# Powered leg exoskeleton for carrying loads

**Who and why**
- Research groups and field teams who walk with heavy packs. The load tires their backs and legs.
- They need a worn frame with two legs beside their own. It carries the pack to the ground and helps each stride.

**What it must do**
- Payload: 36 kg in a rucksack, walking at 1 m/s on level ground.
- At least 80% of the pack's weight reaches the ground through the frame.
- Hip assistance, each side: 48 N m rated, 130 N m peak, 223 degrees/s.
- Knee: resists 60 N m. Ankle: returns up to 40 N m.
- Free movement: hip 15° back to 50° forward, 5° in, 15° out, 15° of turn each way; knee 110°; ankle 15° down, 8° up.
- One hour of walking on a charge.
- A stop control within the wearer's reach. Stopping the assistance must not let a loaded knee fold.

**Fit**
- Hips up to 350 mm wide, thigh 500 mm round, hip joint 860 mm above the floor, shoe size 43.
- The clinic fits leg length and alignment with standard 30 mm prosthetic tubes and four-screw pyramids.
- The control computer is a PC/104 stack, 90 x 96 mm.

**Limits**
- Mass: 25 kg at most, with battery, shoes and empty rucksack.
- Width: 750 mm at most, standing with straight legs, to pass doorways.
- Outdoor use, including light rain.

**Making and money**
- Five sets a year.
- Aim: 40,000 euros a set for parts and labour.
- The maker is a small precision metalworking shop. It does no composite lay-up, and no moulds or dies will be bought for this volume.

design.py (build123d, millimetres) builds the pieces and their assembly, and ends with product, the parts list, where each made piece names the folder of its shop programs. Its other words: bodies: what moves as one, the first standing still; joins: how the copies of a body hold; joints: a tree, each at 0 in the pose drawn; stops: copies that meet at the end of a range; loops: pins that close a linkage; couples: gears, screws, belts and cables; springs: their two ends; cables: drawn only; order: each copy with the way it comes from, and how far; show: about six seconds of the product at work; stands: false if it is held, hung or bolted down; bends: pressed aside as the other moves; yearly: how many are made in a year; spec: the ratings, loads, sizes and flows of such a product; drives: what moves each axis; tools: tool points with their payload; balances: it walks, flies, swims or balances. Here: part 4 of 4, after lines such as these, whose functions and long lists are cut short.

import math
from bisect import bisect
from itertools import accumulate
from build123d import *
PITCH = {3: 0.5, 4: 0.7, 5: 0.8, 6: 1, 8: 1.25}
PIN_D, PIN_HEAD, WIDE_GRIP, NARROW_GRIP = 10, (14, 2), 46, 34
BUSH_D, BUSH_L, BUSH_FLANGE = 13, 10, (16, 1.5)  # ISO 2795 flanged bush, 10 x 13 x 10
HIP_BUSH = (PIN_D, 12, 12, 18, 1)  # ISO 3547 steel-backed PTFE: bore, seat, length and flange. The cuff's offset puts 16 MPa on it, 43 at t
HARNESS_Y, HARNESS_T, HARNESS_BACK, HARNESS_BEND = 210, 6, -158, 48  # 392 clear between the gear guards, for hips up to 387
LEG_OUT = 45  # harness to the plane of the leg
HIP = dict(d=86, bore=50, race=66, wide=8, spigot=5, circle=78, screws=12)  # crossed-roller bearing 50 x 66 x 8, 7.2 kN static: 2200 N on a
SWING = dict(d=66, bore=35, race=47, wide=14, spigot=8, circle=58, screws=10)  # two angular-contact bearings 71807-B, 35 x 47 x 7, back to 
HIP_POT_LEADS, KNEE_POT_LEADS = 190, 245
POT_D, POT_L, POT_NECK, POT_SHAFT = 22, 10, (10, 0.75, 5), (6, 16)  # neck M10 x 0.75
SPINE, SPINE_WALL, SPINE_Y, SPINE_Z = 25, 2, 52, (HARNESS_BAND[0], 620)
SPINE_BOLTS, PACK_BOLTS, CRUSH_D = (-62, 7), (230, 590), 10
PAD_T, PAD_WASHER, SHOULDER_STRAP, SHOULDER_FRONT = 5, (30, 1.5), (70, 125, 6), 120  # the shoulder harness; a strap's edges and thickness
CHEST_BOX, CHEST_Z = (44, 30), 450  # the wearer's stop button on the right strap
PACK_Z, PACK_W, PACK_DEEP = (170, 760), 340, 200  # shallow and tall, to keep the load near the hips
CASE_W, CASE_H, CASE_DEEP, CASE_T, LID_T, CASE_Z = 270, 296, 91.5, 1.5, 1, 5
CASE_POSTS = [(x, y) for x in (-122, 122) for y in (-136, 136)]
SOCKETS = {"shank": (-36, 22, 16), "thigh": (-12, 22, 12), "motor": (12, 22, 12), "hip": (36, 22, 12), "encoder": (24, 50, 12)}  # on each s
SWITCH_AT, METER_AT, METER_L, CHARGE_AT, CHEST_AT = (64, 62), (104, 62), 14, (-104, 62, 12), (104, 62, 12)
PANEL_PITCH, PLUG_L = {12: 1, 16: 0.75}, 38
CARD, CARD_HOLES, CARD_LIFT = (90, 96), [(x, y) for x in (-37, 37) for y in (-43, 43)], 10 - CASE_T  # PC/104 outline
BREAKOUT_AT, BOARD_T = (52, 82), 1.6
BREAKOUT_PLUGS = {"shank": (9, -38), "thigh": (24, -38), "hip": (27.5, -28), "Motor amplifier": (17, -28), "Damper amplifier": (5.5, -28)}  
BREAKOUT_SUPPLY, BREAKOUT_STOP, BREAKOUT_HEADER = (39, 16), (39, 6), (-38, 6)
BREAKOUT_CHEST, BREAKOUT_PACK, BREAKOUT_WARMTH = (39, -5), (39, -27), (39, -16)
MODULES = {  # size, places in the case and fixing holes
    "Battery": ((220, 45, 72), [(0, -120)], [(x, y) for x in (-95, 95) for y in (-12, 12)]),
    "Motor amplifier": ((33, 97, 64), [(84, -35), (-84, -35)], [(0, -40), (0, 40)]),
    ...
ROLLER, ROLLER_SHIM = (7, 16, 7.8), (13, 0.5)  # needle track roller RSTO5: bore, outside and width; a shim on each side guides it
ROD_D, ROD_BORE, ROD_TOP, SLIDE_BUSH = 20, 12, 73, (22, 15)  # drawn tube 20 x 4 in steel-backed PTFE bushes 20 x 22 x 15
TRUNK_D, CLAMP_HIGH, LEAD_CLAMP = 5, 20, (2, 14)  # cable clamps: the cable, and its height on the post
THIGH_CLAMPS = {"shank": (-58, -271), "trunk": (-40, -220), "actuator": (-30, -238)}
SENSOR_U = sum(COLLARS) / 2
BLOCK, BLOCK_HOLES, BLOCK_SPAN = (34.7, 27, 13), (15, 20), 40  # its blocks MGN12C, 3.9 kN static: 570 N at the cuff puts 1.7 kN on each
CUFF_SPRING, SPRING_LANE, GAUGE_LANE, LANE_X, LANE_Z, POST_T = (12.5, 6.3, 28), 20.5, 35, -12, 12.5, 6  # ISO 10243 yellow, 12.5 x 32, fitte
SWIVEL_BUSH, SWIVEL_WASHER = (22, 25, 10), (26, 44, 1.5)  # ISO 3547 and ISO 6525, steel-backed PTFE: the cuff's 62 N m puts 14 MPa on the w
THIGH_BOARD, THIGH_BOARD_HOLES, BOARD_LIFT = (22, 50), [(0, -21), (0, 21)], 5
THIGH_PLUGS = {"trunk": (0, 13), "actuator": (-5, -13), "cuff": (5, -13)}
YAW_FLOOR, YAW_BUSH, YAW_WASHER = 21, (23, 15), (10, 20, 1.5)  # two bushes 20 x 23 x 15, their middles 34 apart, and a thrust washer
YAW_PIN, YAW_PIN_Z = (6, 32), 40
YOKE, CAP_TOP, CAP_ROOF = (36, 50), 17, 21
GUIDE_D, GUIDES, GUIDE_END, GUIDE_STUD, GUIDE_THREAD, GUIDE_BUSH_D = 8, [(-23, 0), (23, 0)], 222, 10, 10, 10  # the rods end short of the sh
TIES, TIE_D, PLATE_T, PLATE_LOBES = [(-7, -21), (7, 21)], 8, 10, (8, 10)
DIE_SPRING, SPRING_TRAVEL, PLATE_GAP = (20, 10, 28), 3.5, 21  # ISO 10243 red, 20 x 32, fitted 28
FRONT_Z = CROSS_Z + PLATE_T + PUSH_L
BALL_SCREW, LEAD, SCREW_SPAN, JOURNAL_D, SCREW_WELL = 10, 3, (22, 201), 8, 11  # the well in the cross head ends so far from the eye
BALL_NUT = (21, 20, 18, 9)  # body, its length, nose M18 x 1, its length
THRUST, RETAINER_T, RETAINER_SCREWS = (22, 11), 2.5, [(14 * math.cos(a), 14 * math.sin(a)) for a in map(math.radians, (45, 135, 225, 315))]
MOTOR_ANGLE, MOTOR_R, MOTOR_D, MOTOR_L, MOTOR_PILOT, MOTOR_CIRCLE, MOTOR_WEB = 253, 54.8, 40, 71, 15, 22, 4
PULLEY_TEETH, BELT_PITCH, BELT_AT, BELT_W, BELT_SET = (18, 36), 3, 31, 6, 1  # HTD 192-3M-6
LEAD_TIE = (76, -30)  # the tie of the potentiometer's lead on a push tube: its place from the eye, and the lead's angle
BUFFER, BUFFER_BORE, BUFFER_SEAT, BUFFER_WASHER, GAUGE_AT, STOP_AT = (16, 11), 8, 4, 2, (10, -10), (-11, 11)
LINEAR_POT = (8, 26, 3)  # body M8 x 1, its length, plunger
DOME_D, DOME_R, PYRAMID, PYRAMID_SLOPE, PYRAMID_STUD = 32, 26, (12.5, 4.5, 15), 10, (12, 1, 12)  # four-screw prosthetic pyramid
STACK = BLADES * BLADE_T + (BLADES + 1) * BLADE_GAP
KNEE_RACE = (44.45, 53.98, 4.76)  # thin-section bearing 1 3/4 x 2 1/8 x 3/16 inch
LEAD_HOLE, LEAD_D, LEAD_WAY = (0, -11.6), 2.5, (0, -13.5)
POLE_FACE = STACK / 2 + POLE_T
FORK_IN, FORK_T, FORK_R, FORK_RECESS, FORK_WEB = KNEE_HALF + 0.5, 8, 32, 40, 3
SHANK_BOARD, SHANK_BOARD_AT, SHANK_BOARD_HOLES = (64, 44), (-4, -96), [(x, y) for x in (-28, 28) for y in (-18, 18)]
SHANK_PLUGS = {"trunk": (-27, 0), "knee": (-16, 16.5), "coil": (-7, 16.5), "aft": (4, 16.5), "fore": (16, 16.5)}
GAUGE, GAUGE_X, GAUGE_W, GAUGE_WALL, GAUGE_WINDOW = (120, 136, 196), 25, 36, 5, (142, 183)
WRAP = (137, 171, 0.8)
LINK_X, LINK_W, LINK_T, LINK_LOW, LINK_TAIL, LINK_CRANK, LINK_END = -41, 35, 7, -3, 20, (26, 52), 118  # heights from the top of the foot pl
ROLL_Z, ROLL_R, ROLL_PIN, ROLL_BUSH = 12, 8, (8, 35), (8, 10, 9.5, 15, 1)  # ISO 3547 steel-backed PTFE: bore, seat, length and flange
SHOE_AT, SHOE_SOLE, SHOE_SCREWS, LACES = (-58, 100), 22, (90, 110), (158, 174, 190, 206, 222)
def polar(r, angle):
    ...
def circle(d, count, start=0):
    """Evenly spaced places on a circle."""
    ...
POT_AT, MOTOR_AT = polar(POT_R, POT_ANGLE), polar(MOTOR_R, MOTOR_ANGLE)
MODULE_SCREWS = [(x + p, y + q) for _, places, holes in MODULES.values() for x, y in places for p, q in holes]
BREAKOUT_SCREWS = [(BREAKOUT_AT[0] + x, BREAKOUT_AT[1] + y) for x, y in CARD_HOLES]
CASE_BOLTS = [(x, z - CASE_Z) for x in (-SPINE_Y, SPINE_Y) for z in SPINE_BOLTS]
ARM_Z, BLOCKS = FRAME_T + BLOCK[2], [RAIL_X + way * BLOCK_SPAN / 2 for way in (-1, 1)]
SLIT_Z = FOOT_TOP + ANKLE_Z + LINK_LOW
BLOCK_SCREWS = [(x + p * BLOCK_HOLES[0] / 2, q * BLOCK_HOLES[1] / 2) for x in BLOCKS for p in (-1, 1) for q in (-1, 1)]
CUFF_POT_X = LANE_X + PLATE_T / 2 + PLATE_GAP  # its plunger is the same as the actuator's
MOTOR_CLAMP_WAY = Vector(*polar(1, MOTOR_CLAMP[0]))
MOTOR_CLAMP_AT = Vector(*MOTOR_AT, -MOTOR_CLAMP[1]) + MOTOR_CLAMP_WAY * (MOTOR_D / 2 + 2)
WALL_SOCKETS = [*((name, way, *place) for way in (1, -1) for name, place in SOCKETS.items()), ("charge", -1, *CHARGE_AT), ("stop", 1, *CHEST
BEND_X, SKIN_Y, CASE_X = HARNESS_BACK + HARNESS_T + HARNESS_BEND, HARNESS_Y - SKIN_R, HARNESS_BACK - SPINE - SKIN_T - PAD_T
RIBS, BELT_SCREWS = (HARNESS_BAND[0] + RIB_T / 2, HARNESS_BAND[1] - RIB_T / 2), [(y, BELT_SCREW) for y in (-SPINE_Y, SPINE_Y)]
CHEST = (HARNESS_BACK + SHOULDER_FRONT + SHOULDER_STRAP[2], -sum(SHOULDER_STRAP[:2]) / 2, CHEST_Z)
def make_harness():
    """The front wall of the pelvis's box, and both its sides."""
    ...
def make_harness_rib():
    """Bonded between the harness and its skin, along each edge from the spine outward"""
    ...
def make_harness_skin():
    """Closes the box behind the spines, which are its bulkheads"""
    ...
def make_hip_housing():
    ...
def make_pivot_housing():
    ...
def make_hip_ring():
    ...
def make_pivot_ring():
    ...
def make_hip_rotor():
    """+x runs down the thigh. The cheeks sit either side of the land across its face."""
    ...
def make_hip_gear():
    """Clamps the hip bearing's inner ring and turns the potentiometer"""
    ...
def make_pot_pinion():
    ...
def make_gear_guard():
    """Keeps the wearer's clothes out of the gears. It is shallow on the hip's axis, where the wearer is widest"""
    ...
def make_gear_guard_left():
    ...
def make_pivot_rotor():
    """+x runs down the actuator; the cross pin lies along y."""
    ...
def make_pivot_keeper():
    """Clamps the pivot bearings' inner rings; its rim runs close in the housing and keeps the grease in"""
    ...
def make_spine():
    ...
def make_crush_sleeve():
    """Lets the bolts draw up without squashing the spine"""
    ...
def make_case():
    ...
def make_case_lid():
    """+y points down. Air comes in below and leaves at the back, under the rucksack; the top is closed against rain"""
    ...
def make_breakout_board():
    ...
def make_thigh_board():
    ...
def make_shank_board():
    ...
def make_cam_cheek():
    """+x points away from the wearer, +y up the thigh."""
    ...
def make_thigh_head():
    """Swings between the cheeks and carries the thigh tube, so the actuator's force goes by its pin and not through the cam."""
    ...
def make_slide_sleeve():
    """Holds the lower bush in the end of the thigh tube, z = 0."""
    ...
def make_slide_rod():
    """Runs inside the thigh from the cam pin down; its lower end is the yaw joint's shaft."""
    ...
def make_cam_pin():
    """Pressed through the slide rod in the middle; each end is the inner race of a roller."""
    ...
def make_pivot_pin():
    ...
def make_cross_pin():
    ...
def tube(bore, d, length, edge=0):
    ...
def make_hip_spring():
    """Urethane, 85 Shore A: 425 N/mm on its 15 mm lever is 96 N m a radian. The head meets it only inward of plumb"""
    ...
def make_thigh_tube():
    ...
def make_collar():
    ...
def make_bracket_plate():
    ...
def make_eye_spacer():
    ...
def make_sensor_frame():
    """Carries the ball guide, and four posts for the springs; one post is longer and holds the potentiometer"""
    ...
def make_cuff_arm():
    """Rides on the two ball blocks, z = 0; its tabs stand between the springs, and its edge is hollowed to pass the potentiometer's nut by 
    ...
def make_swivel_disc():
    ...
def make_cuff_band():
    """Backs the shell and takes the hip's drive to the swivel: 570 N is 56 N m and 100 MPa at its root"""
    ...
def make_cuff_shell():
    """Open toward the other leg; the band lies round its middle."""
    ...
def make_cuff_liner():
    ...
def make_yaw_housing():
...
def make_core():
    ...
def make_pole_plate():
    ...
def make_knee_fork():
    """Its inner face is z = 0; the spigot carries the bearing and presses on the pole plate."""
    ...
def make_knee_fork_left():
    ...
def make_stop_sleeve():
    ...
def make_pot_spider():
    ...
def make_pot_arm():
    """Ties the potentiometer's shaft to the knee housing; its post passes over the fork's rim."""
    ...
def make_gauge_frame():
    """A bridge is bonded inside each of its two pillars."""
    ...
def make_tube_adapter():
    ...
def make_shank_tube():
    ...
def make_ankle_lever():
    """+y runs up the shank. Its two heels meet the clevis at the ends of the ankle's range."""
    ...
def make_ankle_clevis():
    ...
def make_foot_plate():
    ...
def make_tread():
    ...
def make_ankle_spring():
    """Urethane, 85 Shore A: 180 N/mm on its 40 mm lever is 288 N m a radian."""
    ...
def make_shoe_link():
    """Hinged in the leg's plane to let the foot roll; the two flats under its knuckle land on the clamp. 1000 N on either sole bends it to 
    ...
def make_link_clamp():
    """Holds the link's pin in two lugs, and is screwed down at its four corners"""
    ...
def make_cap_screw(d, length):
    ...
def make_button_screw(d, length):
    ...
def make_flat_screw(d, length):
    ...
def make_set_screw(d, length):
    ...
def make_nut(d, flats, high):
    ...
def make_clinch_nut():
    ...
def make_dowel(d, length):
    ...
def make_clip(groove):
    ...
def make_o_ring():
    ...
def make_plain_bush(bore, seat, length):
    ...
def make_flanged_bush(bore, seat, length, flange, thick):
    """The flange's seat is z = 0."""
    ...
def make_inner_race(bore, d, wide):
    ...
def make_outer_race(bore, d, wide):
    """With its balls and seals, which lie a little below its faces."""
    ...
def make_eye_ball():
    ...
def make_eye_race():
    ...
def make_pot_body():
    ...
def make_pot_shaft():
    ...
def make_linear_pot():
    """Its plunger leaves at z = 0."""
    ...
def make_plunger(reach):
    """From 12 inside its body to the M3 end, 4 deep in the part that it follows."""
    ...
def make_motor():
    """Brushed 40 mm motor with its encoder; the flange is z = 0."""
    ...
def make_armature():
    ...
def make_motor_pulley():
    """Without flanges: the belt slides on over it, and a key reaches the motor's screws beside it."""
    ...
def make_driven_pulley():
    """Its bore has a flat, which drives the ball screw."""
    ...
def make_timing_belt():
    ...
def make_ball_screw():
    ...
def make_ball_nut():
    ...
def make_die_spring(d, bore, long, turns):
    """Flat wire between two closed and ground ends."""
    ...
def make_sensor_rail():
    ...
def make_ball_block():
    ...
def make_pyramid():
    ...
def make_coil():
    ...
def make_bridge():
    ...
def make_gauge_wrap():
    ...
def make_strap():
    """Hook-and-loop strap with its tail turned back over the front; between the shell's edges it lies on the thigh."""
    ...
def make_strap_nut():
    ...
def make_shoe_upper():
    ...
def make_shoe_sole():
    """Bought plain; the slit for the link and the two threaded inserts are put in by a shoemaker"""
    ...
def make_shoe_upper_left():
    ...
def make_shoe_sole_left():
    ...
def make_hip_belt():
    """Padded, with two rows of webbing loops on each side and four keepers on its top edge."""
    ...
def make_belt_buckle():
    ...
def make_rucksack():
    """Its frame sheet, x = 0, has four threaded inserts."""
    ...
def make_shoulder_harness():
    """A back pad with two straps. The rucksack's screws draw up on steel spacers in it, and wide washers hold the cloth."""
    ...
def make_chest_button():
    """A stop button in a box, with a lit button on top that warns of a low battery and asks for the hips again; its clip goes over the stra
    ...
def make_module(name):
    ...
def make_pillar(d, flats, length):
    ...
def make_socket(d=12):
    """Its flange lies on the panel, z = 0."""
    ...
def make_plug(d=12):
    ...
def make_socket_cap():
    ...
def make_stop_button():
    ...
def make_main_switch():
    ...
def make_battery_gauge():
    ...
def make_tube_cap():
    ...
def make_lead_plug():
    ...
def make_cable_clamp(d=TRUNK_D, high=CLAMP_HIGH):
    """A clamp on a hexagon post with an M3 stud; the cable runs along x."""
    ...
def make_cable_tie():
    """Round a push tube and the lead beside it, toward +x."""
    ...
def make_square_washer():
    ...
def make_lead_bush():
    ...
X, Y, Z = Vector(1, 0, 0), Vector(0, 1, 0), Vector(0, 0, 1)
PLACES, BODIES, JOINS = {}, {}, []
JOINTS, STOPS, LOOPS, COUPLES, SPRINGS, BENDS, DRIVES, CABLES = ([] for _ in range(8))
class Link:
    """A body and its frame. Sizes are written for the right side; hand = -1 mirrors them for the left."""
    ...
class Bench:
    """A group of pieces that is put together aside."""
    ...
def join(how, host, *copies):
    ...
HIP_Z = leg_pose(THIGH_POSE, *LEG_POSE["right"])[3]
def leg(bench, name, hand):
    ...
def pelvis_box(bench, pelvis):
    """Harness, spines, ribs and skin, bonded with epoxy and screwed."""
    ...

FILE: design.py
def pack(bench, pelvis):
    """The belt, the case of electronics and the rucksack."""
    back, bolts = HARNESS_BACK - SPINE, [(y, z) for y in (-SPINE_Y, SPINE_Y) for z in SPINE_BOLTS]
    across = lambda x, spots, way: [pelvis.at((x, y, z), way) for y, z in spots]
    bench.put(["Hip belt", "Belt buckle"], pelvis.at(), pelvis.at(), way=X, travel=30)
    bench.put("Button screw M5x12", *across(HARNESS_BACK - SPINE_WALL, BELT_SCREWS, -X), travel=40)
    bench.put("Pad spacer", *across(CASE_X, bolts, X), way=-X, travel=15)
    tray, group = pelvis.on((CASE_X, 0, CASE_Z), -X, -Y), Bench("case")
    host = group.put("Case", tray.at())
    join("press", host, *group.put("Clinch nut M6", *tray.spots(CASE_BOLTS, CASE_T), travel=100), *group.put("Standoff M3x10", *tray.spots(BREAKOUT_SCREWS, 0), way=-1, travel=15))
    for name, (_, places, _) in MODULES.items():
        group.put(name, *tray.spots(places, CASE_T), travel=100)
    group.put("Button screw M3x8", *tray.spots(MODULE_SCREWS, 0, -Z), travel=12)
    for name, way, y, z, d in WALL_SOCKETS:
        group.put(f"{name.title()} socket", tray.at((way * CASE_W / 2, y, z), way * X), travel=15)
        group.put("Socket nut" if d == 12 else f"Socket nut M{d}", tray.at((way * (CASE_W / 2 - CASE_T), y, z), -way * X, Z), travel=15)
    group.put("Breakout board", tray.at((*BREAKOUT_AT, CASE_T + CARD_LIFT)), travel=100)
    group.put("Button screw M3x8", *tray.spots(BREAKOUT_SCREWS, CASE_T + CARD_LIFT + BOARD_T), travel=100)
    for name, way, at in (("Stop button", 1, SWITCH_AT), ("Main switch", -1, SWITCH_AT), ("Battery gauge", -1, METER_AT)):
        group.put(name, tray.at((way * CASE_W / 2, *at), way * X), travel=40)
        group.put("Button nut", tray.at((way * (CASE_W / 2 - CASE_T), *at), -way * X), travel=40)
    group.put("Pillar", *tray.spots(CASE_POSTS, CASE_T), travel=100)
    group.put("Button screw M4x10", *tray.spots(CASE_POSTS, 0, -Z), travel=15)
    group.put("Case lid", tray.at((0, 0, CASE_DEEP + LID_T), -Z), way=-1, travel=100)
    group.put("Button screw M4x10", *tray.spots(CASE_POSTS, CASE_DEEP + LID_T), travel=15)
    bench.take(group, -X, 20)
    for piece, lift in (("Washer M6", 0), ("Button screw M6x45", 1.6)):
        bench.put(piece, *across(HARNESS_BACK + HARNESS_T + lift, bolts, X), travel=50)
    for name, way, y, z, _ in WALL_SOCKETS:
        bench.put("Socket cap" if name == "charge" else f"{name.title()} plug", tray.at((way * CASE_W / 2, y, z), way * X), travel=15)
    bench.put("Rucksack", pelvis.at((back, 0, 0)), way=-X, travel=20)
    straps = bench.put("Shoulder harness", pelvis.at((HARNESS_BACK, 0, 0)), way=X, travel=20)
    for piece, lift in (("Pad spacer", 0), ("Pad washer", PAD_T), ("Button screw M6x45", PAD_T + PAD_WASHER[1])):
        bench.put(piece, *across(HARNESS_BACK + lift, [(y, z) for y in (-SPINE_Y, SPINE_Y) for z in PACK_BOLTS], X), travel=50)
    join("clamp", straps, bench.put("Chest button", pelvis.at(CHEST, X), way=-Y, travel=60))
    return tray


PELVIS, ORDER = Link("pelvis", Pos(0, 0, HIP_Z)), Bench("exoskeleton")
pelvis_box(ORDER, PELVIS)
LEGS = {name: leg(ORDER, name, hand) for name, hand in (("right", 1), ("left", -1))}
TRAY = pack(ORDER, PELVIS)


# ================================================================ cables
# 48 V, 20 A fuse: contactor, the two motor amplifiers (6 A, 16 A for a second each), "motor" sockets, two cores of 1.3 mm2, motors. The encoders have their own leads and sockets.
# 48 V, 5 A fuse: main switch, the two damper amplifiers, "shank" sockets, shank boards with a 2 A fuse, knee coils (1.25 A each); and both converters.
# 48 V, 0.1 A, behind the main switch: the stop button on the case, the "stop" socket, the button on the wearer's chest, contactor coil. Either button drops the hips.
# A latch on the breakout board enables the motor amplifiers. The watchdog, the contactor's auxiliary contact, a force lead that has come off, a pack under 42 V and switching on all clear it.
# The computer sets it again when the wearer presses the lit button on the chest ("stop" socket, breakout board). It goes on working the knees while the hips are off.
# A hip that leans on its buffer only bars its own amplifier from driving further that way, for as long as it leans.
# A second latch is cleared by the watchdog alone. Then the knee of a leg that carries over 150 N brakes with a preset current, and the other swings free.
# The pack's voltage, from behind the main switch, and its thermistor go to the breakout board and the computer; a gauge on the case shows the charge.
# Under 45 V, with a fifth left, a buzzer sounds and the chest button lights. At 42 V the hips are dropped, and the last 15 Wh keep the knees working for half an hour.
# 54.6 V, 2 A: "charge" socket, 3 A fuse, the battery's charge port, whose diode leaves the pins dead.
# Plus and minus 12 V, 0.6 A: converter, breakout board, and by the "shank" and "thigh" sockets the boards on the legs. 5 V, 2 A: converter, computer.
# Knee potentiometer and both strain bridges: shank board. Spring and cuff potentiometers: thigh board. Hip potentiometer: "hip" socket. All reach the computer through the breakout board.
WHITE, GREY, RED, DARK = "#e4e0d2 plastic", "#9a968a plastic", "#b5201a plastic", "black rubber"


def cable(d, finish, *stops):
    """stops: (link, point) or (link, point, direction). Where no direction is given, the cable runs on evenly."""
    points = [link.point(p) for link, p, *_ in stops]
    ways = [s[0].way(s[2]) if len(s) > 2 else (points[k + 1] - points[k]).normalized() + (points[k] - points[k - 1]).normalized() for k, s in enumerate(stops)]
    CABLES.append({"d": d, "finish": finish, "through": [[s[0].name, p, way.normalized()] for s, p, way in zip(stops, points, ways)]})


def into(card, at, come, rise=11):
    """The last bend of a cable that comes along a board and turns down into its connector."""
    face, come = BOARD_LIFT + BOARD_T, Vector(come).normalized()
    return (card, Vector(*at, face + rise + 4) - come * rise, come), (card, (*at, face + 4), -Z), (card, (*at, face), -Z)


def leg_cables(pelvis, plate, thigh, slide, card, barrel, out, upper, shank, **_):
    plug = lambda name: (pelvis, (CASE_X - SOCKETS[name][1], HARNESS_Y + LEG_OUT - CASE_W / 2 - PLUG_L, CASE_Z + SOCKETS[name][0]), -Y)
    axle, hand = shank.on(z=-Y), thigh.hand
    fork = axle.on((0, 0, FORK_IN + FORK_T))
    low = fork.on((*SHANK_BOARD_AT, 0))
    loop = lambda x, y: [(barrel, (x - 75, y - 8, -31)), (barrel, (x - 106, y - 12, -94)), (barrel, (x - 101, y - 16, -181)), (thigh, (x - 135, y - 26, -220))]
    across = [(slide, (-18, -54, -322))] if hand > 0 else [(slide, (-38, -24, -310)), (slide, (-34, 24, -328))]
    clamped = lambda lead, high, way: (thigh, (THIGH_CLAMPS[lead][0], -WIDE_GRIP / 2 - BOARD_LIFT - high, THIGH_CLAMPS[lead][1]), way)
    arch = [(upper, (6, -58, 44)), (shank, (-2, -59, 0)), (shank, (-24, -59, -38)), (low, (SHANK_BOARD_HOLES[1][0], 26, BOARD_LIFT + BOARD_T + CLAMP_HIGH), -Y)]  # flat, for the wearer's left knee is beside it
    cable(TRUNK_D, GREY, plug("shank"), (pelvis, (-172, 24, -24)), (pelvis, (-128, 10, -52)), *loop(-3, 0), clamped("shank", CLAMP_HIGH, X - Z), *across, *arch, *into(low, SHANK_PLUGS["trunk"], (0.06, -1, 0), CLAMP_HIGH - 4))
    cable(TRUNK_D, WHITE, plug("thigh"), (pelvis, (-168, 18, -8)), (pelvis, (-122, 3, -44)), *loop(4, -5), (thigh, (-86, -50, -229)), clamped("trunk", CLAMP_HIGH, X), *into(card, THIGH_PLUGS["trunk"], (hand, 0.1, 0), 15))
    tail, held = -YOKE[1] - MOTOR_L, MOTOR_CLAMP_AT + MOTOR_CLAMP_WAY * CLAMP_HIGH
    inlet, end = Vector(*MOTOR_AT, tail + 5) + MOTOR_CLAMP_WAY * MOTOR_D / 2, tail - 20
    cable(TRUNK_D, WHITE, plug("motor"), (pelvis, (-172, 20, 8)), (pelvis, (-140, -20, -40)), (barrel, held + Z * 6, -Z), (barrel, (held.X, held.Y, inlet.Z + CLAMP_HIGH), -Z), (barrel, inlet, -MOTOR_CLAMP_WAY))
    cable(3, GREY, plug("encoder"), (pelvis, (-190, 18, 18)), (pelvis, (-118, -4, -54)), (barrel, (-48, -44, -66)), (barrel, (MOTOR_AT[0] - 28, MOTOR_AT[1] + 6, end - 4), -Z), (barrel, (MOTOR_AT[0] - 14, MOTOR_AT[1] + 3, end - 18), X), (barrel, (*MOTOR_AT, end - 4), Z), (barrel, (*MOTOR_AT, end), Z))
    leads = Vector(*polar(1, HIP_POT_LEADS))
    cable(2.5, GREY, plug("hip"), (pelvis, (-180, 36, 34)), (pelvis, (-100, 36, 12)), (plate, Vector(*POT_AT, 4.5) + leads * 26, -leads), (plate, Vector(*POT_AT, 4.5) + leads * (POT_D / 2 + 2), -leads))
    springs, cuff = (THIGH_PLUGS["actuator"], THIGH_PLUGS["cuff"])
    pot, tied = Vector(*GAUGE_AT, FRONT_Z + PLATE_T / 2 - LINEAR_POT[1]), Vector(*TIES[0], LEAD_TIE[0]) + polar((TIE_D + LEAD_CLAMP[0]) / 2 + 1, LEAD_TIE[1])
    turn = [(out, pot, -Z), (out, (pot + tied) / 2 - Z * 11, tied - pot - Z * (tied.Z - pot.Z)), (out, tied - Z * 3, Z), (out, tied + Z * 2, Z), (out, tied + (5, -5, 9), X - Y)]
    cable(LEAD_CLAMP[0], WHITE, *turn, (out, (18, -38, 66), -Z), clamped("actuator", LEAD_CLAMP[1], X), *into(card, springs, (hand, -0.3, 0), 9))
    front, inside, lane = CUFF_POT_X + LINEAR_POT[1], WIDE_GRIP / 2 + LANE_Z, -SENSOR_U - hand * GAUGE_LANE
    cable(2, WHITE, (thigh, (front, inside, lane), X), (thigh, (front + 12, inside - 14, lane), -Y), (thigh, (front + 4, -22, lane)), (thigh, (24, -43, lane + hand * 4)), *into(card, cuff, (-0.4 * hand, hand, 0), 9))
    leads = Vector(*polar(1, KNEE_POT_LEADS))
    cable(1.5, WHITE, (fork, leads * (POT_D / 2 + 2) - Z * 4.5, leads), (fork, leads * 18.2 + Z * 0.7, Z), (fork, leads * 26 + Z * 8, leads), (fork, (-17, -48, 14)), *into(low, SHANK_PLUGS["knee"], -Y, 8))
    cable(1.2, RED, (axle, (*LEAD_HOLE, STACK / 2 - 0.1), Z), (axle, (*LEAD_HOLE, POLE_FACE - 2.5), Z), (axle, (0, -13.6, POLE_FACE + 4), (0, -0.4, 1)), (fork, (0, -15.5, 0)), (fork, (-2, -26, 9)), (fork, (-8, -50, 14)), *into(low, SHANK_PLUGS["coil"], -Y, 8))
    for way, name in ((-1, "aft"), (1, "fore")):
        pads, x = -sum(WRAP[:2]) / 2 + 1.75, SHANK_BOARD_AT[0] + SHANK_PLUGS[name][0]
        rise = [(axle, (way * (GAUGE_X - GAUGE_WALL - 0.8), pads, 0), -way * X), (axle, (way * 1.2, -GAUGE_WINDOW[0], 0), Y), (axle, (way * 1.2, -GAUGE[0], 0), Y), (axle, (5 + 3 * way, -84, 8))]
        cable(1.5, RED, *rise, (axle, (6 + 3 * way, -65, FORK_IN), Z), (fork, (x - 2 * way, -64, 10), Z), *into(low, SHANK_PLUGS[name], -Y, 7))


def terminal(name, copy, along):
    """A terminal on top of a unit in the case, and the way up from it."""
    (_, _, high), places, _ = MODULES[name]
    return [(Vector(places[copy][0], places[copy][1] + along, CASE_T + high), Z)]


def wall(way, y, z, deep=11):
    x = way * (CASE_W / 2 - deep)
    return [(Vector(x, y, z), -way * X), (Vector(x - way * 11, y, z + 11), Z)]


def breakout(x, y):
    return [(Vector(BREAKOUT_AT[0] + x, BREAKOUT_AT[1] + y, CASE_T + CARD_LIFT + BOARD_T), Z)]


def hop(d, finish, high, start, end):
    """A wire that rises from one terminal, crosses the case at a height and comes down on another."""
    (ax, ay, az), (bx, by, bz) = start[-1][0], end[-1][0]
    span = Vector(bx - ax, by - ay)
    r, way = min(span.length / 2 - 0.5, high - az, high - bz, 12), span.normalized()
    rise = lambda x, y, z: [(Vector(x, y, high - r), Z)] * (high - r > z + 1)
    there, back = [*start, *rise(ax, ay, az), (Vector(ax, ay, high) + way * r, way)], [*end, *rise(bx, by, bz), (Vector(bx, by, high) - way * r, -way)]
    cable(d, finish, *[(TRAY, p, v) for p, v in there], *[(TRAY, p, -v) for p, v in back[::-1]])

def case_cables():
    dampers, switch = "Damper amplifier", lambda way, pole: wall(way, SWITCH_AT[0] + 4 * pole, SWITCH_AT[1], 36)
    pin = lambda way, place, offset=0: wall(way, place[0] + offset, place[1])
    hop(3, RED, 85, terminal("Battery", 0, 10), terminal("Fuse holder", 0, -10))
    hop(2, RED, 82, pin(-1, CHARGE_AT, 2), terminal("Fuse holder", 0, -15))
    hop(2, RED, 88, terminal("Fuse holder", 0, -5), terminal("Battery", 0, 15))
    hop(2, DARK, 86, pin(-1, CHARGE_AT, -2), terminal("Battery", 0, 6))
    hop(3, RED, 80, terminal("Fuse holder", 0, 2), terminal("Contactor", 0, -12))
    hop(2, RED, 86, terminal("Fuse holder", 0, 10), switch(-1, -1))
    hop(2, RED, 84, switch(-1, 1), terminal(dampers, 1, -30))
    hop(1.5, RED, 88, switch(-1, 1), switch(1, 1))
    hop(1.5, RED, 84, switch(1, -1), pin(1, CHEST_AT, -2))
    hop(1.5, RED, 88, pin(1, CHEST_AT, 2), terminal("Contactor", 0, 13))
    hop(1.5, GREY, 81, pin(1, CHEST_AT), breakout(*BREAKOUT_CHEST))
    hop(1.5, RED, 86, switch(-1, 1), wall(-1, METER_AT[0] - 3, METER_AT[1], METER_L))
    hop(1.5, DARK, 82, wall(-1, METER_AT[0] + 3, METER_AT[1], METER_L), terminal(dampers, 1, -38))
    hop(2, RED, 44, terminal("Converter 12 V", 0, -10), breakout(*BREAKOUT_PACK))
    hop(1.5, GREY, 87, terminal("Battery", 0, -14), breakout(*BREAKOUT_WARMTH))
    hop(1.5, GREY, 80, terminal("Contactor", 0, 9), breakout(*BREAKOUT_STOP))
    hop(1.5, DARK, 83, terminal("Contactor", 0, 5), terminal("Battery", 0, 2))
    hop(2, RED, 60, terminal(dampers, 1, -30), terminal(dampers, 0, -30))
    for k, (way, converter) in enumerate(((1, "Converter 12 V"), (-1, "Converter 5 V"))):
        hop(3, RED, 77, terminal("Contactor", 0, -4), terminal("Motor amplifier", k, -26))
        hop(3, DARK, 85, terminal("Battery", 0, -10), terminal("Motor amplifier", k, -38))
        hop(2, DARK, 82, terminal("Battery", 0, -4), terminal(dampers, k, -38))
        hop(2, RED, 75, terminal(dampers, k, -30), terminal(converter, 0, -14))
        hop(2, DARK, 79, terminal(dampers, k, -38), terminal(converter, 0, -6))
        hop(3.5, WHITE, 78, terminal("Motor amplifier", k, 12), pin(way, SOCKETS["motor"]))
        hop(2, GREY, 84, terminal("Motor amplifier", k, 20), pin(way, SOCKETS["encoder"]))
        hop(2, WHITE, 82, terminal(dampers, k, 6), pin(way, SOCKETS["shank"], -2))
        for n, (name, (x, y)) in enumerate(BREAKOUT_PLUGS.items()):
            hop(2.5, GREY, 87 - 3 * n, breakout(way * x, y), terminal(name, k, 28) if name in MODULES else pin(way, SOCKETS[name], 2))
    hop(2.5, GREY, 40, terminal("Converter 12 V", 0, 12), breakout(*BREAKOUT_SUPPLY))
    hop(2.5, GREY, 60, terminal("Converter 5 V", 0, 12), terminal("Computer", 0, 30))
    hop(1, GREY, 58, breakout(*BREAKOUT_HEADER), terminal("Computer", 0, BREAKOUT_HEADER[1]))


for links in LEGS.values():
    leg_cables(**links)
case_cables()
cable(4, DARK, (TRAY, (CASE_W / 2 + PLUG_L, *CHEST_AT[:2]), X), (PELVIS, (-215, -198, 135)), (PELVIS, (-150, -172, 175)), (PELVIS, (-75, -140, 230)), (PELVIS, (CHEST[0] + 8, CHEST[1] - 12, 350)), (PELVIS, (CHEST[0] + CHEST_BOX[1] / 2, CHEST[1], CHEST_Z - CHEST_BOX[0] / 2), Z))
OUTPUT = LEGS["right"]["out"]
LEAD_END = Link(OUTPUT.name, Pos(73, -300, 335))
cable(8, RED, (OUTPUT, (-GUIDES[1][0] - PLATE_LOBES[0] + 2, -BUFFER[0] / 2 - 3, FRONT_Z), -X), (LEAD_END, (-7, 22, 100)), (LEAD_END, (-5, 5, 45)), (LEAD_END, (0, 0, 0), -Z))
ORDER.put("Lead plug", LEAD_END.at(), way=-1, travel=20)


def copies(piece, shape):
    return [place * shape for place in PLACES[piece]]


if __name__ == "__main__":
    assembly = Compound(children=[
        *copies("Harness", make_harness()),  # Harness
        *copies("Harness rib", make_harness_rib()),  # Harness rib
        *copies("Harness skin", make_harness_skin()),  # Harness skin
        *copies("Hip housing", make_hip_housing()),  # Hip housing
        *copies("Hip bearing outer", make_outer_race(HIP["bore"], HIP["race"], HIP["wide"])),  # Hip bearing outer
        *copies("Hip bearing inner", make_inner_race(HIP["bore"], HIP["race"], HIP["wide"])),  # Hip bearing inner
        *copies("Hip ring", make_hip_ring()),  # Hip ring
        *copies("Screw M3x16", make_cap_screw(3, 16)),  # Screw M3x16
        *copies("Pivot housing", make_pivot_housing()),  # Pivot housing
        *copies("Pivot bearing outer", make_outer_race(SWING["bore"], SWING["race"], SWING["wide"])),  # Pivot bearing outer
        *copies("Pivot bearing inner", make_inner_race(SWING["bore"], SWING["race"], SWING["wide"])),  # Pivot bearing inner
        *copies("Pivot ring", make_pivot_ring()),  # Pivot ring
        *copies("Pivot rotor", make_pivot_rotor()),  # Pivot rotor
        *copies("Pivot keeper", make_pivot_keeper()),  # Pivot keeper
        *copies("Flat screw M4x12", make_flat_screw(4, 12)),  # Flat screw M4x12
        *copies("Thigh head", make_thigh_head()),  # Thigh head
        *copies("Flanged bush", make_flanged_bush(PIN_D, BUSH_D, BUSH_L, *BUSH_FLANGE)),  # Flanged bush
        *copies("Hip bush", make_flanged_bush(*HIP_BUSH)),  # Hip bush
        *copies("Slide bush", make_plain_bush(ROD_D, *SLIDE_BUSH)),  # Slide bush
        *copies("Thigh tube", make_thigh_tube()),  # Thigh tube
        *copies("Slide sleeve", make_slide_sleeve()),  # Slide sleeve
        *copies("Collar", make_collar()),  # Collar
        *copies("Screw M5x20", make_cap_screw(5, 20)),  # Screw M5x20
        *copies("Slide rod", make_slide_rod()),  # Slide rod
        *copies("Cam pin", make_cam_pin()),  # Cam pin
        *copies("Cam cheek", make_cam_cheek()),  # Cam cheek
        *copies("Cam roller", tube(*ROLLER, 0.3)),  # Cam roller
        *copies("Roller shim", tube(ROLLER[0], *ROLLER_SHIM)),  # Roller shim
        *copies("Clip 6", make_clip(6)),  # Clip 6
        *copies("Pivot pin", make_pivot_pin()),  # Pivot pin
        *copies("Clip 8", make_clip(8)),  # Clip 8
        *copies("Hip rotor", make_hip_rotor()),  # Hip rotor
        *copies("Dowel 4x16", make_dowel(4, 16)),  # Dowel 4x16
        *copies("Hip spring", make_hip_spring()),  # Hip spring
        *copies("Screw M4x20", make_cap_screw(4, 20)),  # Screw M4x20
        *copies("Bracket plate", make_bracket_plate()),  # Bracket plate
        *copies("Sensor frame", make_sensor_frame()),  # Sensor frame
        *copies("Button screw M5x16", make_button_screw(5, 16)),  # Button screw M5x16
        *copies("Sensor rail", make_sensor_rail()),  # Sensor rail
        *copies("Screw M3x8", make_cap_screw(3, 8)),  # Screw M3x8
        *copies("Ball block", make_ball_block()),  # Ball block
        *copies("Cuff spring", make_die_spring(*CUFF_SPRING, 8)),  # Cuff spring
        *copies("Cuff stop", make_cuff_stop()),  # Cuff stop
        *copies("Linear pot", make_linear_pot()),  # Linear pot
        *copies("Lock nut M8", make_nut(8, 13, 4)),  # Lock nut M8
        *copies("Cuff arm", make_cuff_arm()),  # Cuff arm
        *copies("Flat screw M3x12", make_flat_screw(3, 12)),  # Flat screw M3x12
        *copies("Swivel disc", make_swivel_disc()),  # Swivel disc
        *copies("Swivel bush", make_plain_bush(*SWIVEL_BUSH)),  # Swivel bush
        *copies("Swivel washer", tube(*SWIVEL_WASHER)),  # Swivel washer
        *copies("Dowel 4x10", make_dowel(4, 10)),  # Dowel 4x10
        *copies("Cuff shell", make_cuff_shell()),  # Cuff shell
        *copies("Cuff band", make_cuff_band()),  # Cuff band
        *copies("Strap nut", make_strap_nut()),  # Strap nut
        *copies("Cuff liner", make_cuff_liner()),  # Cuff liner
        *copies("Cuff strap", make_strap()),  # Cuff strap
        *copies("Hip gear", make_hip_gear()),  # Hip gear
        *copies("Pot body", make_pot_body()),  # Pot body
        *copies("Pot shaft", make_pot_shaft()),  # Pot shaft
        *copies("Pot pinion", make_pot_pinion()),  # Pot pinion
        *copies("Set screw M3x5", make_set_screw(3, 5)),  # Set screw M3x5
        *copies("Gear guard", make_gear_guard()),  # Gear guard
        *copies("Button screw M3x8", make_button_screw(3, 8)),  # Button screw M3x8
        *copies("Eye spacer", make_eye_spacer()),  # Eye spacer
        *copies("Yoke", make_yoke()),  # Yoke
        *copies("Thrust bearing outer", make_outer_race(JOURNAL_D, *THRUST)),  # Thrust bearing outer
        *copies("Thrust bearing inner", make_inner_race(JOURNAL_D, *THRUST)),  # Thrust bearing inner
        *copies("Bearing retainer", make_bearing_retainer()),  # Bearing retainer
        *copies("Flat screw M3x8", make_flat_screw(3, 8)),  # Flat screw M3x8
        *copies("Guide rod", make_guide_rod()),  # Guide rod
        *copies("Buffer", make_buffer()),  # Buffer
        *copies("Rear plate", make_rear_plate()),  # Rear plate
        *copies("Guide bush", make_plain_bush(GUIDE_D, GUIDE_BUSH_D, PLATE_T)),  # Guide bush
        *copies("Ball screw", make_ball_screw()),  # Ball screw
        *copies("Ball nut", make_ball_nut()),  # Ball nut
        *copies("Spring tube", make_spring_tube()),  # Spring tube
        *copies("Die spring", make_die_spring(*DIE_SPRING, 6)),  # Die spring
        *copies("Nut plate", make_nut_plate()),  # Nut plate
        *copies("Dowel 4x40", make_dowel(4, 40)),  # Dowel 4x40
        *copies("Travel stop", make_travel_stop()),  # Travel stop
        *copies("Front plate", make_front_plate()),  # Front plate
        *copies("Long plunger", make_plunger(PLATE_GAP)),  # Long plunger
        *copies("Push tube", make_push_tube()),  # Push tube
        *copies("Cross head", make_cross_head()),  # Cross head
        *copies("Eye race", make_eye_race()),  # Eye race
        *copies("Eye ball", make_eye_ball()),  # Eye ball
        *copies("Screw M5x120", make_cap_screw(5, 120)),  # Screw M5x120
        *copies("Buffer washer", tube(4.3, BUFFER[0], BUFFER_WASHER)),  # Buffer washer
        *copies("Motor", make_motor()),  # Motor
        *copies("Armature", make_armature()),  # Armature
        *copies("Motor pulley", make_motor_pulley()),  # Motor pulley
        *copies("Set screw M3x4", make_set_screw(3, 4)),  # Set screw M3x4
        *copies("Driven pulley", make_driven_pulley()),  # Driven pulley
        *copies("Timing belt", make_timing_belt()),  # Timing belt
        *copies("Yoke cap", make_yoke_cap()),  # Yoke cap
        *copies("Screw M4x25", make_cap_screw(4, 25)),  # Screw M4x25
        *copies("Cross pin", make_cross_pin()),  # Cross pin
        *copies("Screw M5x16", make_cap_screw(5, 16)),  # Screw M5x16
        *copies("Spacer", tube(3.2, 6, BOARD_LIFT)),  # Spacer
        *copies("Thigh board", make_thigh_board()),  # Thigh board
        *copies("Button screw M3x10", make_button_screw(3, 10)),  # Button screw M3x10
        *copies("Cable clamp", make_cable_clamp()),  # Cable clamp
        *copies("Lead clamp", make_cable_clamp(*LEAD_CLAMP)),  # Lead clamp
        *copies("Cable tie", make_cable_tie()),  # Cable tie
        *copies("Yaw housing", make_yaw_housing()),  # Yaw housing
        *copies("Yaw bush", make_plain_bush(ROD_D, *YAW_BUSH)),  # Yaw bush
        *copies("Thrust washer", tube(*YAW_WASHER)),  # Thrust washer
        *copies("Dowel 6x32", make_dowel(*YAW_PIN)),  # Dowel 6x32
        *copies("Knee fork left", make_knee_fork_left()),  # Knee fork left
        *copies("Dowel 6x60", make_dowel(6, 60)),  # Dowel 6x60
        *copies("Stop sleeve", make_stop_sleeve()),  # Stop sleeve
        *copies("Dowel 3x16", make_dowel(3, 16)),  # Dowel 3x16
        *copies("Pole plate", make_pole_plate()),  # Pole plate
        *copies("O ring", make_o_ring()),  # O ring
        *copies("Knee bearing outer", make_outer_race(*KNEE_RACE)),  # Knee bearing outer
        *copies("Knee bearing inner", make_inner_race(*KNEE_RACE)),  # Knee bearing inner
        *copies("Core", make_core()),  # Core
        *copies("Coil", make_coil()),  # Coil
        *copies("Inner spline", make_inner_spline()),  # Inner spline
        *copies("Knee housing", make_knee_housing()),  # Knee housing
        *copies("Outer blade", make_outer_blade()),  # Outer blade
        *copies("Inner blade", make_inner_blade()),  # Inner blade
        *copies("Lead bush", make_lead_bush()),  # Lead bush
        *copies("Knee fork", make_knee_fork()),  # Knee fork
        *copies("Screw M3x50", make_cap_screw(3, 50)),  # Screw M3x50
        *copies("Nut M3", make_nut(3, 5.5, 4)),  # Nut M3
        *copies("Pot spider", make_pot_spider()),  # Pot spider
        *copies("Pot nut", make_nut(10, 12, 2)),  # Pot nut
        *copies("Pot arm", make_pot_arm()),  # Pot arm
        *copies("Screw M3x30", make_cap_screw(3, 30)),  # Screw M3x30
        *copies("Knee pyramid", make_knee_pyramid()),  # Knee pyramid
        *copies("Pyramid", make_pyramid()),  # Pyramid
        *copies("Gauge frame", make_gauge_frame()),  # Gauge frame
        *copies("Strain bridge", make_bridge()),  # Strain bridge
        *copies("Gauge wrap", make_gauge_wrap()),  # Gauge wrap
        *copies("Button screw M5x20", make_button_screw(5, 20)),  # Button screw M5x20
        *copies("Shank board", make_shank_board()),  # Shank board
        *copies("Set screw M8x12", make_set_screw(8, 12)),  # Set screw M8x12
        *copies("Tube adapter", make_tube_adapter()),  # Tube adapter
        *copies("Shank tube", make_shank_tube()),  # Shank tube
        *copies("Foot plate", make_foot_plate()),  # Foot plate
        *copies("Ankle clevis", make_ankle_clevis()),  # Ankle clevis
        *copies("Flat screw M4x16", make_flat_screw(4, 16)),  # Flat screw M4x16
        *copies("Tread", make_tread()),  # Tread
        *copies("Ankle spring", make_ankle_spring()),  # Ankle spring
        *copies("Shoe link", make_shoe_link()),  # Shoe link
        *copies("Link clamp", make_link_clamp()),  # Link clamp
        *copies("Button screw M4x10", make_button_screw(4, 10)),  # Button screw M4x10
        *copies("Roll bush", make_flanged_bush(*ROLL_BUSH)),  # Roll bush
        *copies("Dowel 8x35", make_dowel(*ROLL_PIN)),  # Dowel 8x35
        *copies("Button screw M4x14", make_button_screw(4, 14)),  # Button screw M4x14
        *copies("Square washer", make_square_washer()),  # Square washer
        *copies("Washer M5", tube(5.3, 10, 1)),  # Washer M5
        *copies("Button screw M5x6", make_button_screw(5, 6)),  # Button screw M5x6
        *copies("Ankle lever", make_ankle_lever()),  # Ankle lever
        *copies("Shoe sole", make_shoe_sole()),  # Shoe sole
        *copies("Shoe upper", make_shoe_upper()),  # Shoe upper
        *copies("Gear guard left", make_gear_guard_left()),  # Gear guard left
        *copies("Yoke left", make_yoke_left()),  # Yoke left
        *copies("Rear plate left", make_rear_plate_left()),  # Rear plate left
        *copies("Nut plate left", make_nut_plate_left()),  # Nut plate left
        *copies("Front plate left", make_front_plate_left()),  # Front plate left
        *copies("Cross head left", make_cross_head_left()),  # Cross head left
        *copies("Yoke cap left", make_yoke_cap_left()),  # Yoke cap left
        *copies("Shoe sole left", make_shoe_sole_left()),  # Shoe sole left
        *copies("Shoe upper left", make_shoe_upper_left()),  # Shoe upper left
        *copies("Hip belt", make_hip_belt()),  # Hip belt
        *copies("Belt buckle", make_belt_buckle()),  # Belt buckle
        *copies("Button screw M5x12", make_button_screw(5, 12)),  # Button screw M5x12
        *copies("Spine", make_spine()),  # Spine
        *copies("Tube cap", make_tube_cap()),  # Tube cap
        *copies("Crush sleeve", make_crush_sleeve()),  # Crush sleeve
        *copies("Case", make_case()),  # Case
        *copies("Clinch nut M6", make_clinch_nut()),  # Clinch nut M6
        *copies("Standoff M3x10", tube(3, 4.2, 10)),  # Standoff M3x10
        *copies("Shank socket", make_socket(SOCKETS["shank"][2])),  # Shank socket
        *copies("Socket nut M16", make_nut(16, 19, 3)),  # Socket nut M16
        *copies("Socket nut", make_nut(12, 15, 3)),  # Socket nut
        *copies("Thigh socket", make_socket()),  # Thigh socket
        *copies("Motor socket", make_socket()),  # Motor socket
        *copies("Hip socket", make_socket()),  # Hip socket
        *copies("Encoder socket", make_socket()),  # Encoder socket
        *copies("Stop socket", make_socket()),  # Stop socket
        *copies("Charge socket", make_socket()),  # Charge socket
        *copies("Battery", make_module("Battery")),  # Battery
        *copies("Motor amplifier", make_module("Motor amplifier")),  # Motor amplifier
        *copies("Damper amplifier", make_module("Damper amplifier")),  # Damper amplifier
        *copies("Computer", make_module("Computer")),  # Computer
        *copies("Converter 12 V", make_module("Converter 12 V")),  # Converter 12 V
        *copies("Converter 5 V", make_module("Converter 5 V")),  # Converter 5 V
        *copies("Contactor", make_module("Contactor")),  # Contactor
        *copies("Fuse holder", make_module("Fuse holder")),  # Fuse holder
        *copies("Breakout board", make_breakout_board()),  # Breakout board
        *copies("Stop button", make_stop_button()),  # Stop button
        *copies("Button nut", make_nut(22, 27, 6)),  # Button nut
        *copies("Main switch", make_main_switch()),  # Main switch
        *copies("Battery gauge", make_battery_gauge()),  # Battery gauge
        *copies("Pillar", make_pillar(4, 7, CASE_DEEP - CASE_T)),  # Pillar
        *copies("Case lid", make_case_lid()),  # Case lid
        *copies("Washer M6", tube(6.4, 12, 1.6)),  # Washer M6
        *copies("Shank plug", make_plug(SOCKETS["shank"][2])),  # Shank plug
        *copies("Thigh plug", make_plug()),  # Thigh plug
        *copies("Motor plug", make_plug()),  # Motor plug
        *copies("Hip plug", make_plug()),  # Hip plug
        *copies("Encoder plug", make_plug()),  # Encoder plug
        *copies("Stop plug", make_plug()),  # Stop plug
        *copies("Socket cap", make_socket_cap()),  # Socket cap
        *copies("Rucksack", make_rucksack()),  # Rucksack
        *copies("Shoulder harness", make_shoulder_harness()),  # Shoulder harness
        *copies("Pad spacer", tube(6.4, CRUSH_D, PAD_T)),  # Pad spacer
        *copies("Pad washer", tube(6.4, *PAD_WASHER)),  # Pad washer
        *copies("Button screw M6x45", make_button_screw(6, 45)),  # Button screw M6x45
        *copies("Chest button", make_chest_button()),  # Chest button
        *copies("Lead plug", make_lead_plug()),  # Lead plug
    ])


def made(material, finish, *names, **words):
    return {name: {"folder": name.lower().replace(" ", "_"), "material": material, "finish": finish, **words} for name in names}


def bought(what, finish, material, grams, *threads, **words):
    return {"bought": what, "finish": finish, "material": material, "grams": grams, **({"threads": list(threads)} if threads else {}), **words}


def thread(d, start, end, male=False, pitch=None):
    return {"male": male, "d": d, "pitch": pitch or PITCH[d], "from": start, "to": end}


def module(name, what, finish, grams):
    return {name: bought(what, finish, "aluminium", grams, *[thread(3, (x, y, 0), (x, y, 7)) for x, y in MODULES[name][2]])}


def bearing(name, what, grams):
    return {f"{name} bearing {ring}": bought(what, "steel", "steel", round(grams * share)) for ring, share in (("outer", 0.6), ("inner", 0.4))}


STANDARDS = {"Screw": "ISO4762", "Button screw": "ISO7380", "Flat screw": "ISO10642", "Set screw": "ISO4026", "Clip": "DIN6799", "Clinch nut": "CLINCH", "Standoff": "STANDOFF"}
BRIGHT, CHAMPAGNE, BLACK = "aluminium", "#cfae72 anodised aluminium", "#18181a anodised aluminium"
CODINGS = {"shank": "12 pins, 3 A, 60 V", "thigh": "A-coded, 8 pins", "hip": "A-coded, 4 pins", "motor": "L-coded, 16 A, 63 V", "encoder": "B-coded, 5 pins", "charge": "T-coded, 12 A", "stop": "C-coded, 5 pins"}  # no plug fits another's socket
THREADS = {name: d for name, *_, d in WALL_SOCKETS}
SHOE_INSERTS = lambda hand: [thread(4, (LINK_X - SHOE_AT[0], hand * (y - SHOE_AT[1]), SLIT_Z + LINK_T), (LINK_X - SHOE_AT[0], hand * (y - SHOE_AT[1]), SLIT_Z + LINK_T + 8)) for y in SHOE_SCREWS]
PIECES = {
    **made("aluminium 7075-T6", "black paint", "Harness"),
    **made("aluminium 5052-H32", "black paint", "Case", "Case lid"),
    **made("aluminium 6061-T6", BLACK, "Spine", "Harness rib", "Harness skin"),
    **made("aluminium 6061-T6", BRIGHT, "Hip housing", "Hip ring", "Pivot housing", "Pivot ring", "Pivot keeper", "Thigh tube", "Shank tube", "Eye spacer", "Pot spider", "Pot arm", "Crush sleeve"),
    **made("aluminium 6061-T6", "#ece0b4 anodised aluminium", "Swivel disc"),
    **made("aluminium 7075-T6", BRIGHT, "Hip rotor", "Hip gear", "Pivot rotor", "Thigh head", "Slide sleeve", "Collar", "Yaw housing", "Yoke", "Yoke left", "Yoke cap", "Yoke cap left", "Guide rod", "Push tube"),
    **made("aluminium 7075-T6", BRIGHT, "Rear plate", "Rear plate left", "Nut plate", "Nut plate left", "Front plate", "Front plate left", "Cross head", "Cross head left", "Knee housing", "Gauge frame", "Tube adapter", "Ankle lever", "Travel stop", "Cuff stop", "Sensor frame"),
    **made("aluminium 7075-T6", "#55544e anodised aluminium", "Slide rod"),
    **made("aluminium 7075-T6", CHAMPAGNE, "Bracket plate", "Knee fork", "Knee fork left"),
    **made("aluminium 7075-T6", BLACK, "Ankle clevis", "Foot plate", "Link clamp", "Shoe link", "Cuff arm", "Cuff band"),
    **made("alloy steel 42CrMo4", "nickel", "Cam cheek", "Pivot pin", "Cross pin"),
    **made("bearing steel 100Cr6", "steel", "Cam pin"),
    **made("stainless steel 303", "stainless steel", "Spring tube"),
    **made("stainless steel 304", "stainless steel", "Bearing retainer"),
    **made("brass C360", "brass", "Pot pinion"),
    **made("titanium grade 2", "titanium", "Inner spline", "Knee pyramid"),  # Ti-6Al-4V, which the shop lacks
    **made("mild steel S235", "steel", "Core", "Pole plate"),
    **made("steel DC01", "steel", "Outer blade", "Inner blade"),
    **made("PA12", "black plastic", "Gear guard", "Gear guard left", "Cuff shell"),
    **made("TPU", "#9aa52a plastic", "Ankle spring", "Hip spring", "Stop sleeve"),
    **made("TPU", "black rubber", "Buffer"),
    **made("rubber NR", "black rubber", "Tread"),
    **made("foam", "#e6dfc6 foam", "Cuff liner"),
    **made("FR4", "#1d2a1c plastic", "Shank board"),
    **made("FR4", "#2f6b3a plastic", "Thigh board", "Breakout board"),
    **{name: {"bought": f"{STANDARDS[kind]} {size}", **({"finish": "zinc steel"} if kind.lower().endswith("screw") and name != "Screw M3x16" else {})} for name in PLACES for kind, _, size in [name.rpartition(" ")] if kind in STANDARDS},
    **{f"Dowel {d}x{long}": bought(f"hardened dowel pin ISO 8734 {d} x {long}", "steel", "hardened steel", round(0.0062 * d * d * long, 1)) for d, long in ((3, 16), (4, 10), (4, 16), (4, 40), YAW_PIN, (6, 60), ROLL_PIN)},
    "Screw M3x50": {"bought": "ISO4762 M3x50", "material": "stainless steel 316", "finish": "stainless steel"},  # not magnetic, so it takes no flux from the blades
    "Sensor rail": bought("miniature guide rail MGN12, 90 long", "steel", "hardened steel", 58),
    "Ball block": bought("ball block MGN12C, lightly preloaded", "steel", "steel", 34, *[thread(3, (x - BLOCKS[0], y, BLOCK[2]), (x - BLOCKS[0], y, BLOCK[2] - 3.5)) for x, y in BLOCK_SCREWS[:4]]),
    "Cuff spring": bought("die spring ISO 10243 yellow 12.5 x 32, free length 32, 43.9 N/mm", "#d2a81e paint", "spring steel", 10),
    "Strap nut": bought("flanged cap nut M3, 10 across", "nickel", "brass", 1.3, thread(3, (0, 0, 0), (0, 0, 3.6))),
    "Tube cap": bought("ribbed plug for square tube 25 x 25 x 2", "black plastic", "HDPE", 3),
    **{f"Washer M{d}": {"bought": f"ISO7089 M{d}"} for d in (5, 6)},
    "Pad washer": bought("wide washer 6.4 x 30 x 1.5", "zinc steel", "steel", 8),
    "Pad spacer": bought("steel spacer 6.4 x 10 x 5", "zinc steel", "steel", 1.8),
    "Nut M3": {"bought": "ISO10511 M3"},
    "Lock nut M8": {"bought": "ISO4035 M8x1"},
    "Socket nut": bought("panel nut M12 x 1, 15 across flats", "nickel", "brass", 2, thread(12, (0, 0, 0), (0, 0, 3), pitch=PANEL_PITCH[12])),
    "Socket nut M16": bought("panel nut M16 x 0.75, 19 across flats", "nickel", "brass", 3, thread(16, (0, 0, 0), (0, 0, 3), pitch=PANEL_PITCH[16])),
    "Pot nut": bought("panel nut M10 x 0.75, 12 across flats", "nickel", "brass", 1, thread(POT_NECK[0], (0, 0, 0), (0, 0, 2), pitch=POT_NECK[1])),
    "Button nut": bought("mounting nut M22 x 1.5", "black plastic", "PA6", 3, thread(22, (0, 0, 0), (0, 0, 6), pitch=1.5)),
    "Buffer washer": bought("wide washer 4.3 x 16 x 2", "steel", "steel", 3),
    "O ring": {"bought": "ORING 48x1.5", "material": "rubber FKM"},
    "Spacer": bought("nylon spacer 3.2 x 6 x 5", "white plastic", "PA6", 0.1),
    "Pillar": bought("hexagon pillar M4, 90 long", BRIGHT, "aluminium", 10, thread(4, (0, 0, 0), (0, 0, 12)), thread(4, (0, 0, CASE_DEEP - CASE_T), (0, 0, CASE_DEEP - CASE_T - 12))),
    "Flanged bush": bought("sintered bronze flanged bush 10 x 13 x 10", "bronze", "bronze", 4),
    "Hip bush": bought("steel-backed PTFE flanged bush 10 x 12 x 12", "steel", "steel", 4),
    "Roll bush": bought("steel-backed PTFE flanged bush 8 x 10 x 9.5", "steel", "steel", 2.7),
    "Slide bush": bought("steel-backed PTFE plain bush 20 x 22 x 15", "steel", "steel", 7.3),
    "Swivel bush": bought("steel-backed PTFE plain bush 22 x 25 x 10", "steel", "steel", 8.3),
    "Swivel washer": bought("steel-backed PTFE thrust washer 26 x 44 x 1.5", "steel", "steel", 11),
    "Cam roller": bought("needle track roller RSTO5, 7 x 16 x 7.8, 2.5 kN", "steel", "hardened steel", 8.5),
    "Roller shim": bought("hardened shim DIN 988 7 x 13 x 0.5", "steel", "hardened steel", 0.4),
    "Square washer": bought("square washer 5.5 x 18 x 2", "zinc steel", "steel", 4.7),
    "Guide bush": bought("polymer plain bush 8 x 10 x 10", "grey plastic", "PA6", 0.4),
    "Yaw bush": bought("steel-backed PTFE plain bush 20 x 23 x 15", "steel", "steel", 11),
    "Thrust washer": bought("steel-backed PTFE thrust washer 10 x 20 x 1.5", "steel", "steel", 2.7),
    **bearing("Hip", "sealed crossed-roller bearing 50 x 66 x 8", 80),
    **bearing("Pivot", "matched pair of angular-contact ball bearings 71807-B, back to back, greased, 35 x 47 x 14", 54),
    **bearing("Knee", "sealed thin-section ball bearing 44.45 x 53.98 x 4.76", 20),
    **bearing("Thrust", "sealed double-row angular-contact ball bearing 8 x 22 x 11", 20),
    "Eye race": bought("spherical plain bearing GE10", "steel", "steel", 6),
    "Eye ball": bought("spherical plain bearing GE10", "steel", "steel", 6),
    "Motor": bought("brushed DC motor 40 mm, 150 W, 24 V 6 A winding, with 500-line encoder", "black paint", "steel", 390, *[thread(3, (x, y, 0), (x, y, -6)) for x, y in circle(MOTOR_CIRCLE, 3, 60)]),
    "Armature": bought("brushed DC motor 40 mm, 150 W, 24 V 6 A winding, with 500-line encoder", "steel", "steel", 110),

    "Motor pulley": bought("plain timing pulley HTD 3M, 18 teeth, 6 mm bore", BRIGHT, "aluminium", 7, thread(3, (7, 0, BELT_AT - YOKE[0] - 4), (3, 0, BELT_AT - YOKE[0] - 4))),
    "Driven pulley": bought("timing pulley HTD 3M, 36 teeth, 8 mm D bore", BRIGHT, "aluminium", 22),
    "Timing belt": bought("timing belt HTD 192-3M-6", "black rubber", "rubber", 3),
    "Ball screw": bought("rolled ball screw 10 x 3 with nut", "steel", "steel", 95, thread(8, (0, 0, -SCREW_SPAN[0]), (0, 0, -SCREW_SPAN[0] - 7), True, 1)),
    "Ball nut": bought("rolled ball screw 10 x 3 with nut", "steel", "steel", 50, thread(BALL_NUT[2], (0, 0, 0), (0, 0, -BALL_NUT[3]), True, 1)),
    "Die spring": bought("die spring ISO 10243 red 20 x 32, free length 32, 168 N/mm", "#a3241c paint", "spring steel", 25),
    "Pot body": bought("precision potentiometer 22 mm, 10 kOhm, 340 degrees", "#2a5caa plastic", "PA6", 12, thread(POT_NECK[0], (0, 0, 0), (0, 0, -POT_NECK[2]), True, POT_NECK[1])),
    "Pot shaft": bought("precision potentiometer 22 mm, 10 kOhm, 340 degrees", "steel", "steel", 4),
    "Linear pot": bought("linear potentiometer 10 mm, 5 kOhm, M8 body", "black plastic", "aluminium", 4, thread(8, (0, 0, 0), (0, 0, -LINEAR_POT[1]), True, 1)),
    "Long plunger": bought("linear potentiometer 10 mm, 5 kOhm, M8 body", "steel", "steel", 1.2, thread(3, (0, 0, PLATE_GAP), (0, 0, PLATE_GAP + 4), True)),
    "Coil": bought("self-bonded coil 20.7 x 25.4 x 25, 440 turns, 6.4 Ohm, 1.25 A", "copper", "copper", 29),
    "Pyramid": bought("prosthetic pyramid adapter, M12 x 1 stud", "titanium", "titanium", 24, thread(PYRAMID_STUD[0], (0, 0, 0), (0, 0, -PYRAMID_STUD[2]), True, PYRAMID_STUD[1])),
    "Strain bridge": bought("full-bridge foil strain gauge 350 Ohm", "#c87a28 plastic", "polyimide", 0.1),
    "Gauge wrap": bought("heat-shrink sleeve 60 mm", "black rubber", "rubber", 5),
    "Cuff strap": bought("hook-and-loop cinch strap 38 mm", "#3a3a33 fabric", "fabric", 22),
    **{f"Shoe sole{name}": bought(f"walking shoe size 43{name}", "#23211f rubber", "rubber", 230, *SHOE_INSERTS(hand)) for name, hand in (("", 1), (" left", -1))},
    **{f"Shoe upper{name}": bought(f"walking shoe size 43{name}", "#544a42 leather", "leather", 170) for name in ("", " left")},
    "Hip belt": bought("padded hip belt with webbing loops", "#5c6634 fabric", "fabric", 520, *[thread(5, (HARNESS_BACK, y, z), (HARNESS_BACK + 12, y, z)) for y, z in BELT_SCREWS]),
    "Belt buckle": bought("padded hip belt with webbing loops", "black plastic", "acetal", 60),
    "Rucksack": bought("rucksack 35 l with frame sheet, 590 x 340 x 200", "#22241f fabric", "fabric", 1100, *[thread(6, (0, y, z), (-14, y, z)) for y in (-SPINE_Y, SPINE_Y) for z in PACK_BOLTS]),
    "Shoulder harness": bought("padded shoulder harness", "#1b1b1b fabric", "fabric", 380),
    **module("Battery", "lithium-ion battery 48 V 5 Ah, 30 A, with protection board, thermistor and diode-blocked charge port", "#27406e plastic", 1350),
    **module("Motor amplifier", "digital servo amplifier 90 V, 6 A, 18 A peak, with enable and two limit inputs", "dark grey paint", 140),
    **module("Damper amplifier", "digital current amplifier 90 V, 3 A, with two programmable inputs", "dark grey paint", 110),
    **module("Computer", "PC/104 computer with analogue input and output card, 5 V 2 A", "#2f6b3a plastic", 260),
    **module("Converter 12 V", "DC converter 48 V to plus and minus 12 V, 15 W", "black paint", 50),
    **module("Converter 5 V", "DC converter 48 V to 5 V, 20 W", "black paint", 50),
    **module("Contactor", "DC contactor 60 V 40 A, 48 V coil, with auxiliary contact", "black plastic", 60),
    **module("Fuse holder", "three-way blade fuse holder with 58 V fuses, 20 A, 5 A and 3 A", "black plastic", 32),
    "Stop button": bought("latching emergency stop button 22 mm, 60 V 2 A", "#c0281e plastic", "PA6", 40, thread(22, (0, 0, 0), (0, 0, -12), True, 1.5)),
    "Chest button": bought("latching emergency stop button, 60 V 2 A, and a push button with a 12 V lamp, in a clip-on box", "#c0281e plastic", "PA6", 78),
    "Battery gauge": bought("battery gauge 22 mm, for 48 V lithium-ion", "black plastic", "PA6", 14, thread(22, (0, 0, 0), (0, 0, -12), True, 1.5)),
    "Main switch": bought("rotary main switch 22 mm, 60 V 6 A", "black plastic", "PA6", 35, thread(22, (0, 0, 0), (0, 0, -12), True, 1.5)),
    **{f"{name.title()} socket": bought(f"M{d} panel socket, {CODINGS[name]}", "nickel", "brass", d + 2, *[thread(d, (0, 0, a), (0, 0, b), True, PANEL_PITCH[d]) for a, b in ((0, -11), (3, 12))]) for name, d in THREADS.items()},
    "Socket cap": bought("M12 screw cap", "black plastic", "PA6", 1.5, thread(12, (0, 0, 4), (0, 0, 12), pitch=1)),
    "Cable clamp": bought("nylon cable clamp 5 mm on a 20 mm post", "white plastic", "PA6", 1, thread(3, (0, 0, 0), (0, 0, -10), True)),
    "Lead clamp": bought("nylon cable clamp 2 mm on a 14 mm post", "white plastic", "PA6", 0.7, thread(3, (0, 0, 0), (0, 0, -10), True)),
    "Cable tie": bought("cable tie 2.5 mm", "black plastic", "PA6", 0.2),
    "Lead bush": bought("PTFE lead-through bush 1.3 x 2.5", "white plastic", "PTFE", 0.04),
    "Lead plug": bought("keyed cable plug, 4 pins", "#23308c plastic", "PA6", 4),
    **{f"{name.title()} plug": bought(f"M{d} cable plug, {CODINGS[name]}", "black plastic", "PA6", d + 4, thread(d, (0, 0, 4), (0, 0, 12), pitch=PANEL_PITCH[d])) for name, d in THREADS.items() if name != "charge"},
}
GAIT = [(28, 4, 0, -4, 4), (4, 12, 6, -4.5, 0), (-16, 30, -14, -4, -6), (24, 72, 0, 0, 0)]


def posture(side, hip, knee, ankle, abduction, yaw):
    drawn = LEGS[side]
    moves = {"hip flexion": hip - drawn["flexion"], "knee": knee - drawn["knee"], "ankle": ankle - drawn["ankle"], "hip abduction": abduction - drawn["abduction"], "thigh yaw": yaw - drawn["yaw"], "foot roll": drawn["thigh"].hand * abduction}
    return {f"{side} {name}": round(value, 1) for name, value in moves.items()}


SHOW = [{"move": {**posture("right", *GAIT[k % 4]), **posture("left", *GAIT[(k + 2) % 4])}, "seconds": 0.55 if k else 1} for k in range(8)]
SHOW.append({"move": dict.fromkeys(SHOW[0]["move"], 0), "seconds": 1.1})
product = {
    "name": "Powered leg for carrying loads",
    "yearly": 5,
    "pieces": PIECES,
    "bodies": BODIES,
    "joins": JOINS,
    "joints": JOINTS,
    "stops": STOPS,
    "loops": LOOPS,
    "couples": COUPLES,
    "springs": SPRINGS,
    "bends": BENDS,
    "drives": DRIVES,
    "tools": [{"on": "Rucksack-1", "at": PELVIS.point((HARNESS_BACK - SPINE - PACK_DEEP / 2, 0, sum(PACK_Z) / 2)), "payload_kg": 36}],
    "balances": True,  # the wearer does the balancing
    "stands": False,  # it is worn, or hung up by its pack
    "cables": CABLES,
    "order": ORDER.steps,
    "show": SHOW,
    "spec": {"grams": 19500, "volts": 48, "loads": [{"joint": f"{side} {name}", "newton_metres": torque} for side in LEGS for name, torque in (("hip flexion", 130), ("knee", 60), ("ankle", 40))]},
}
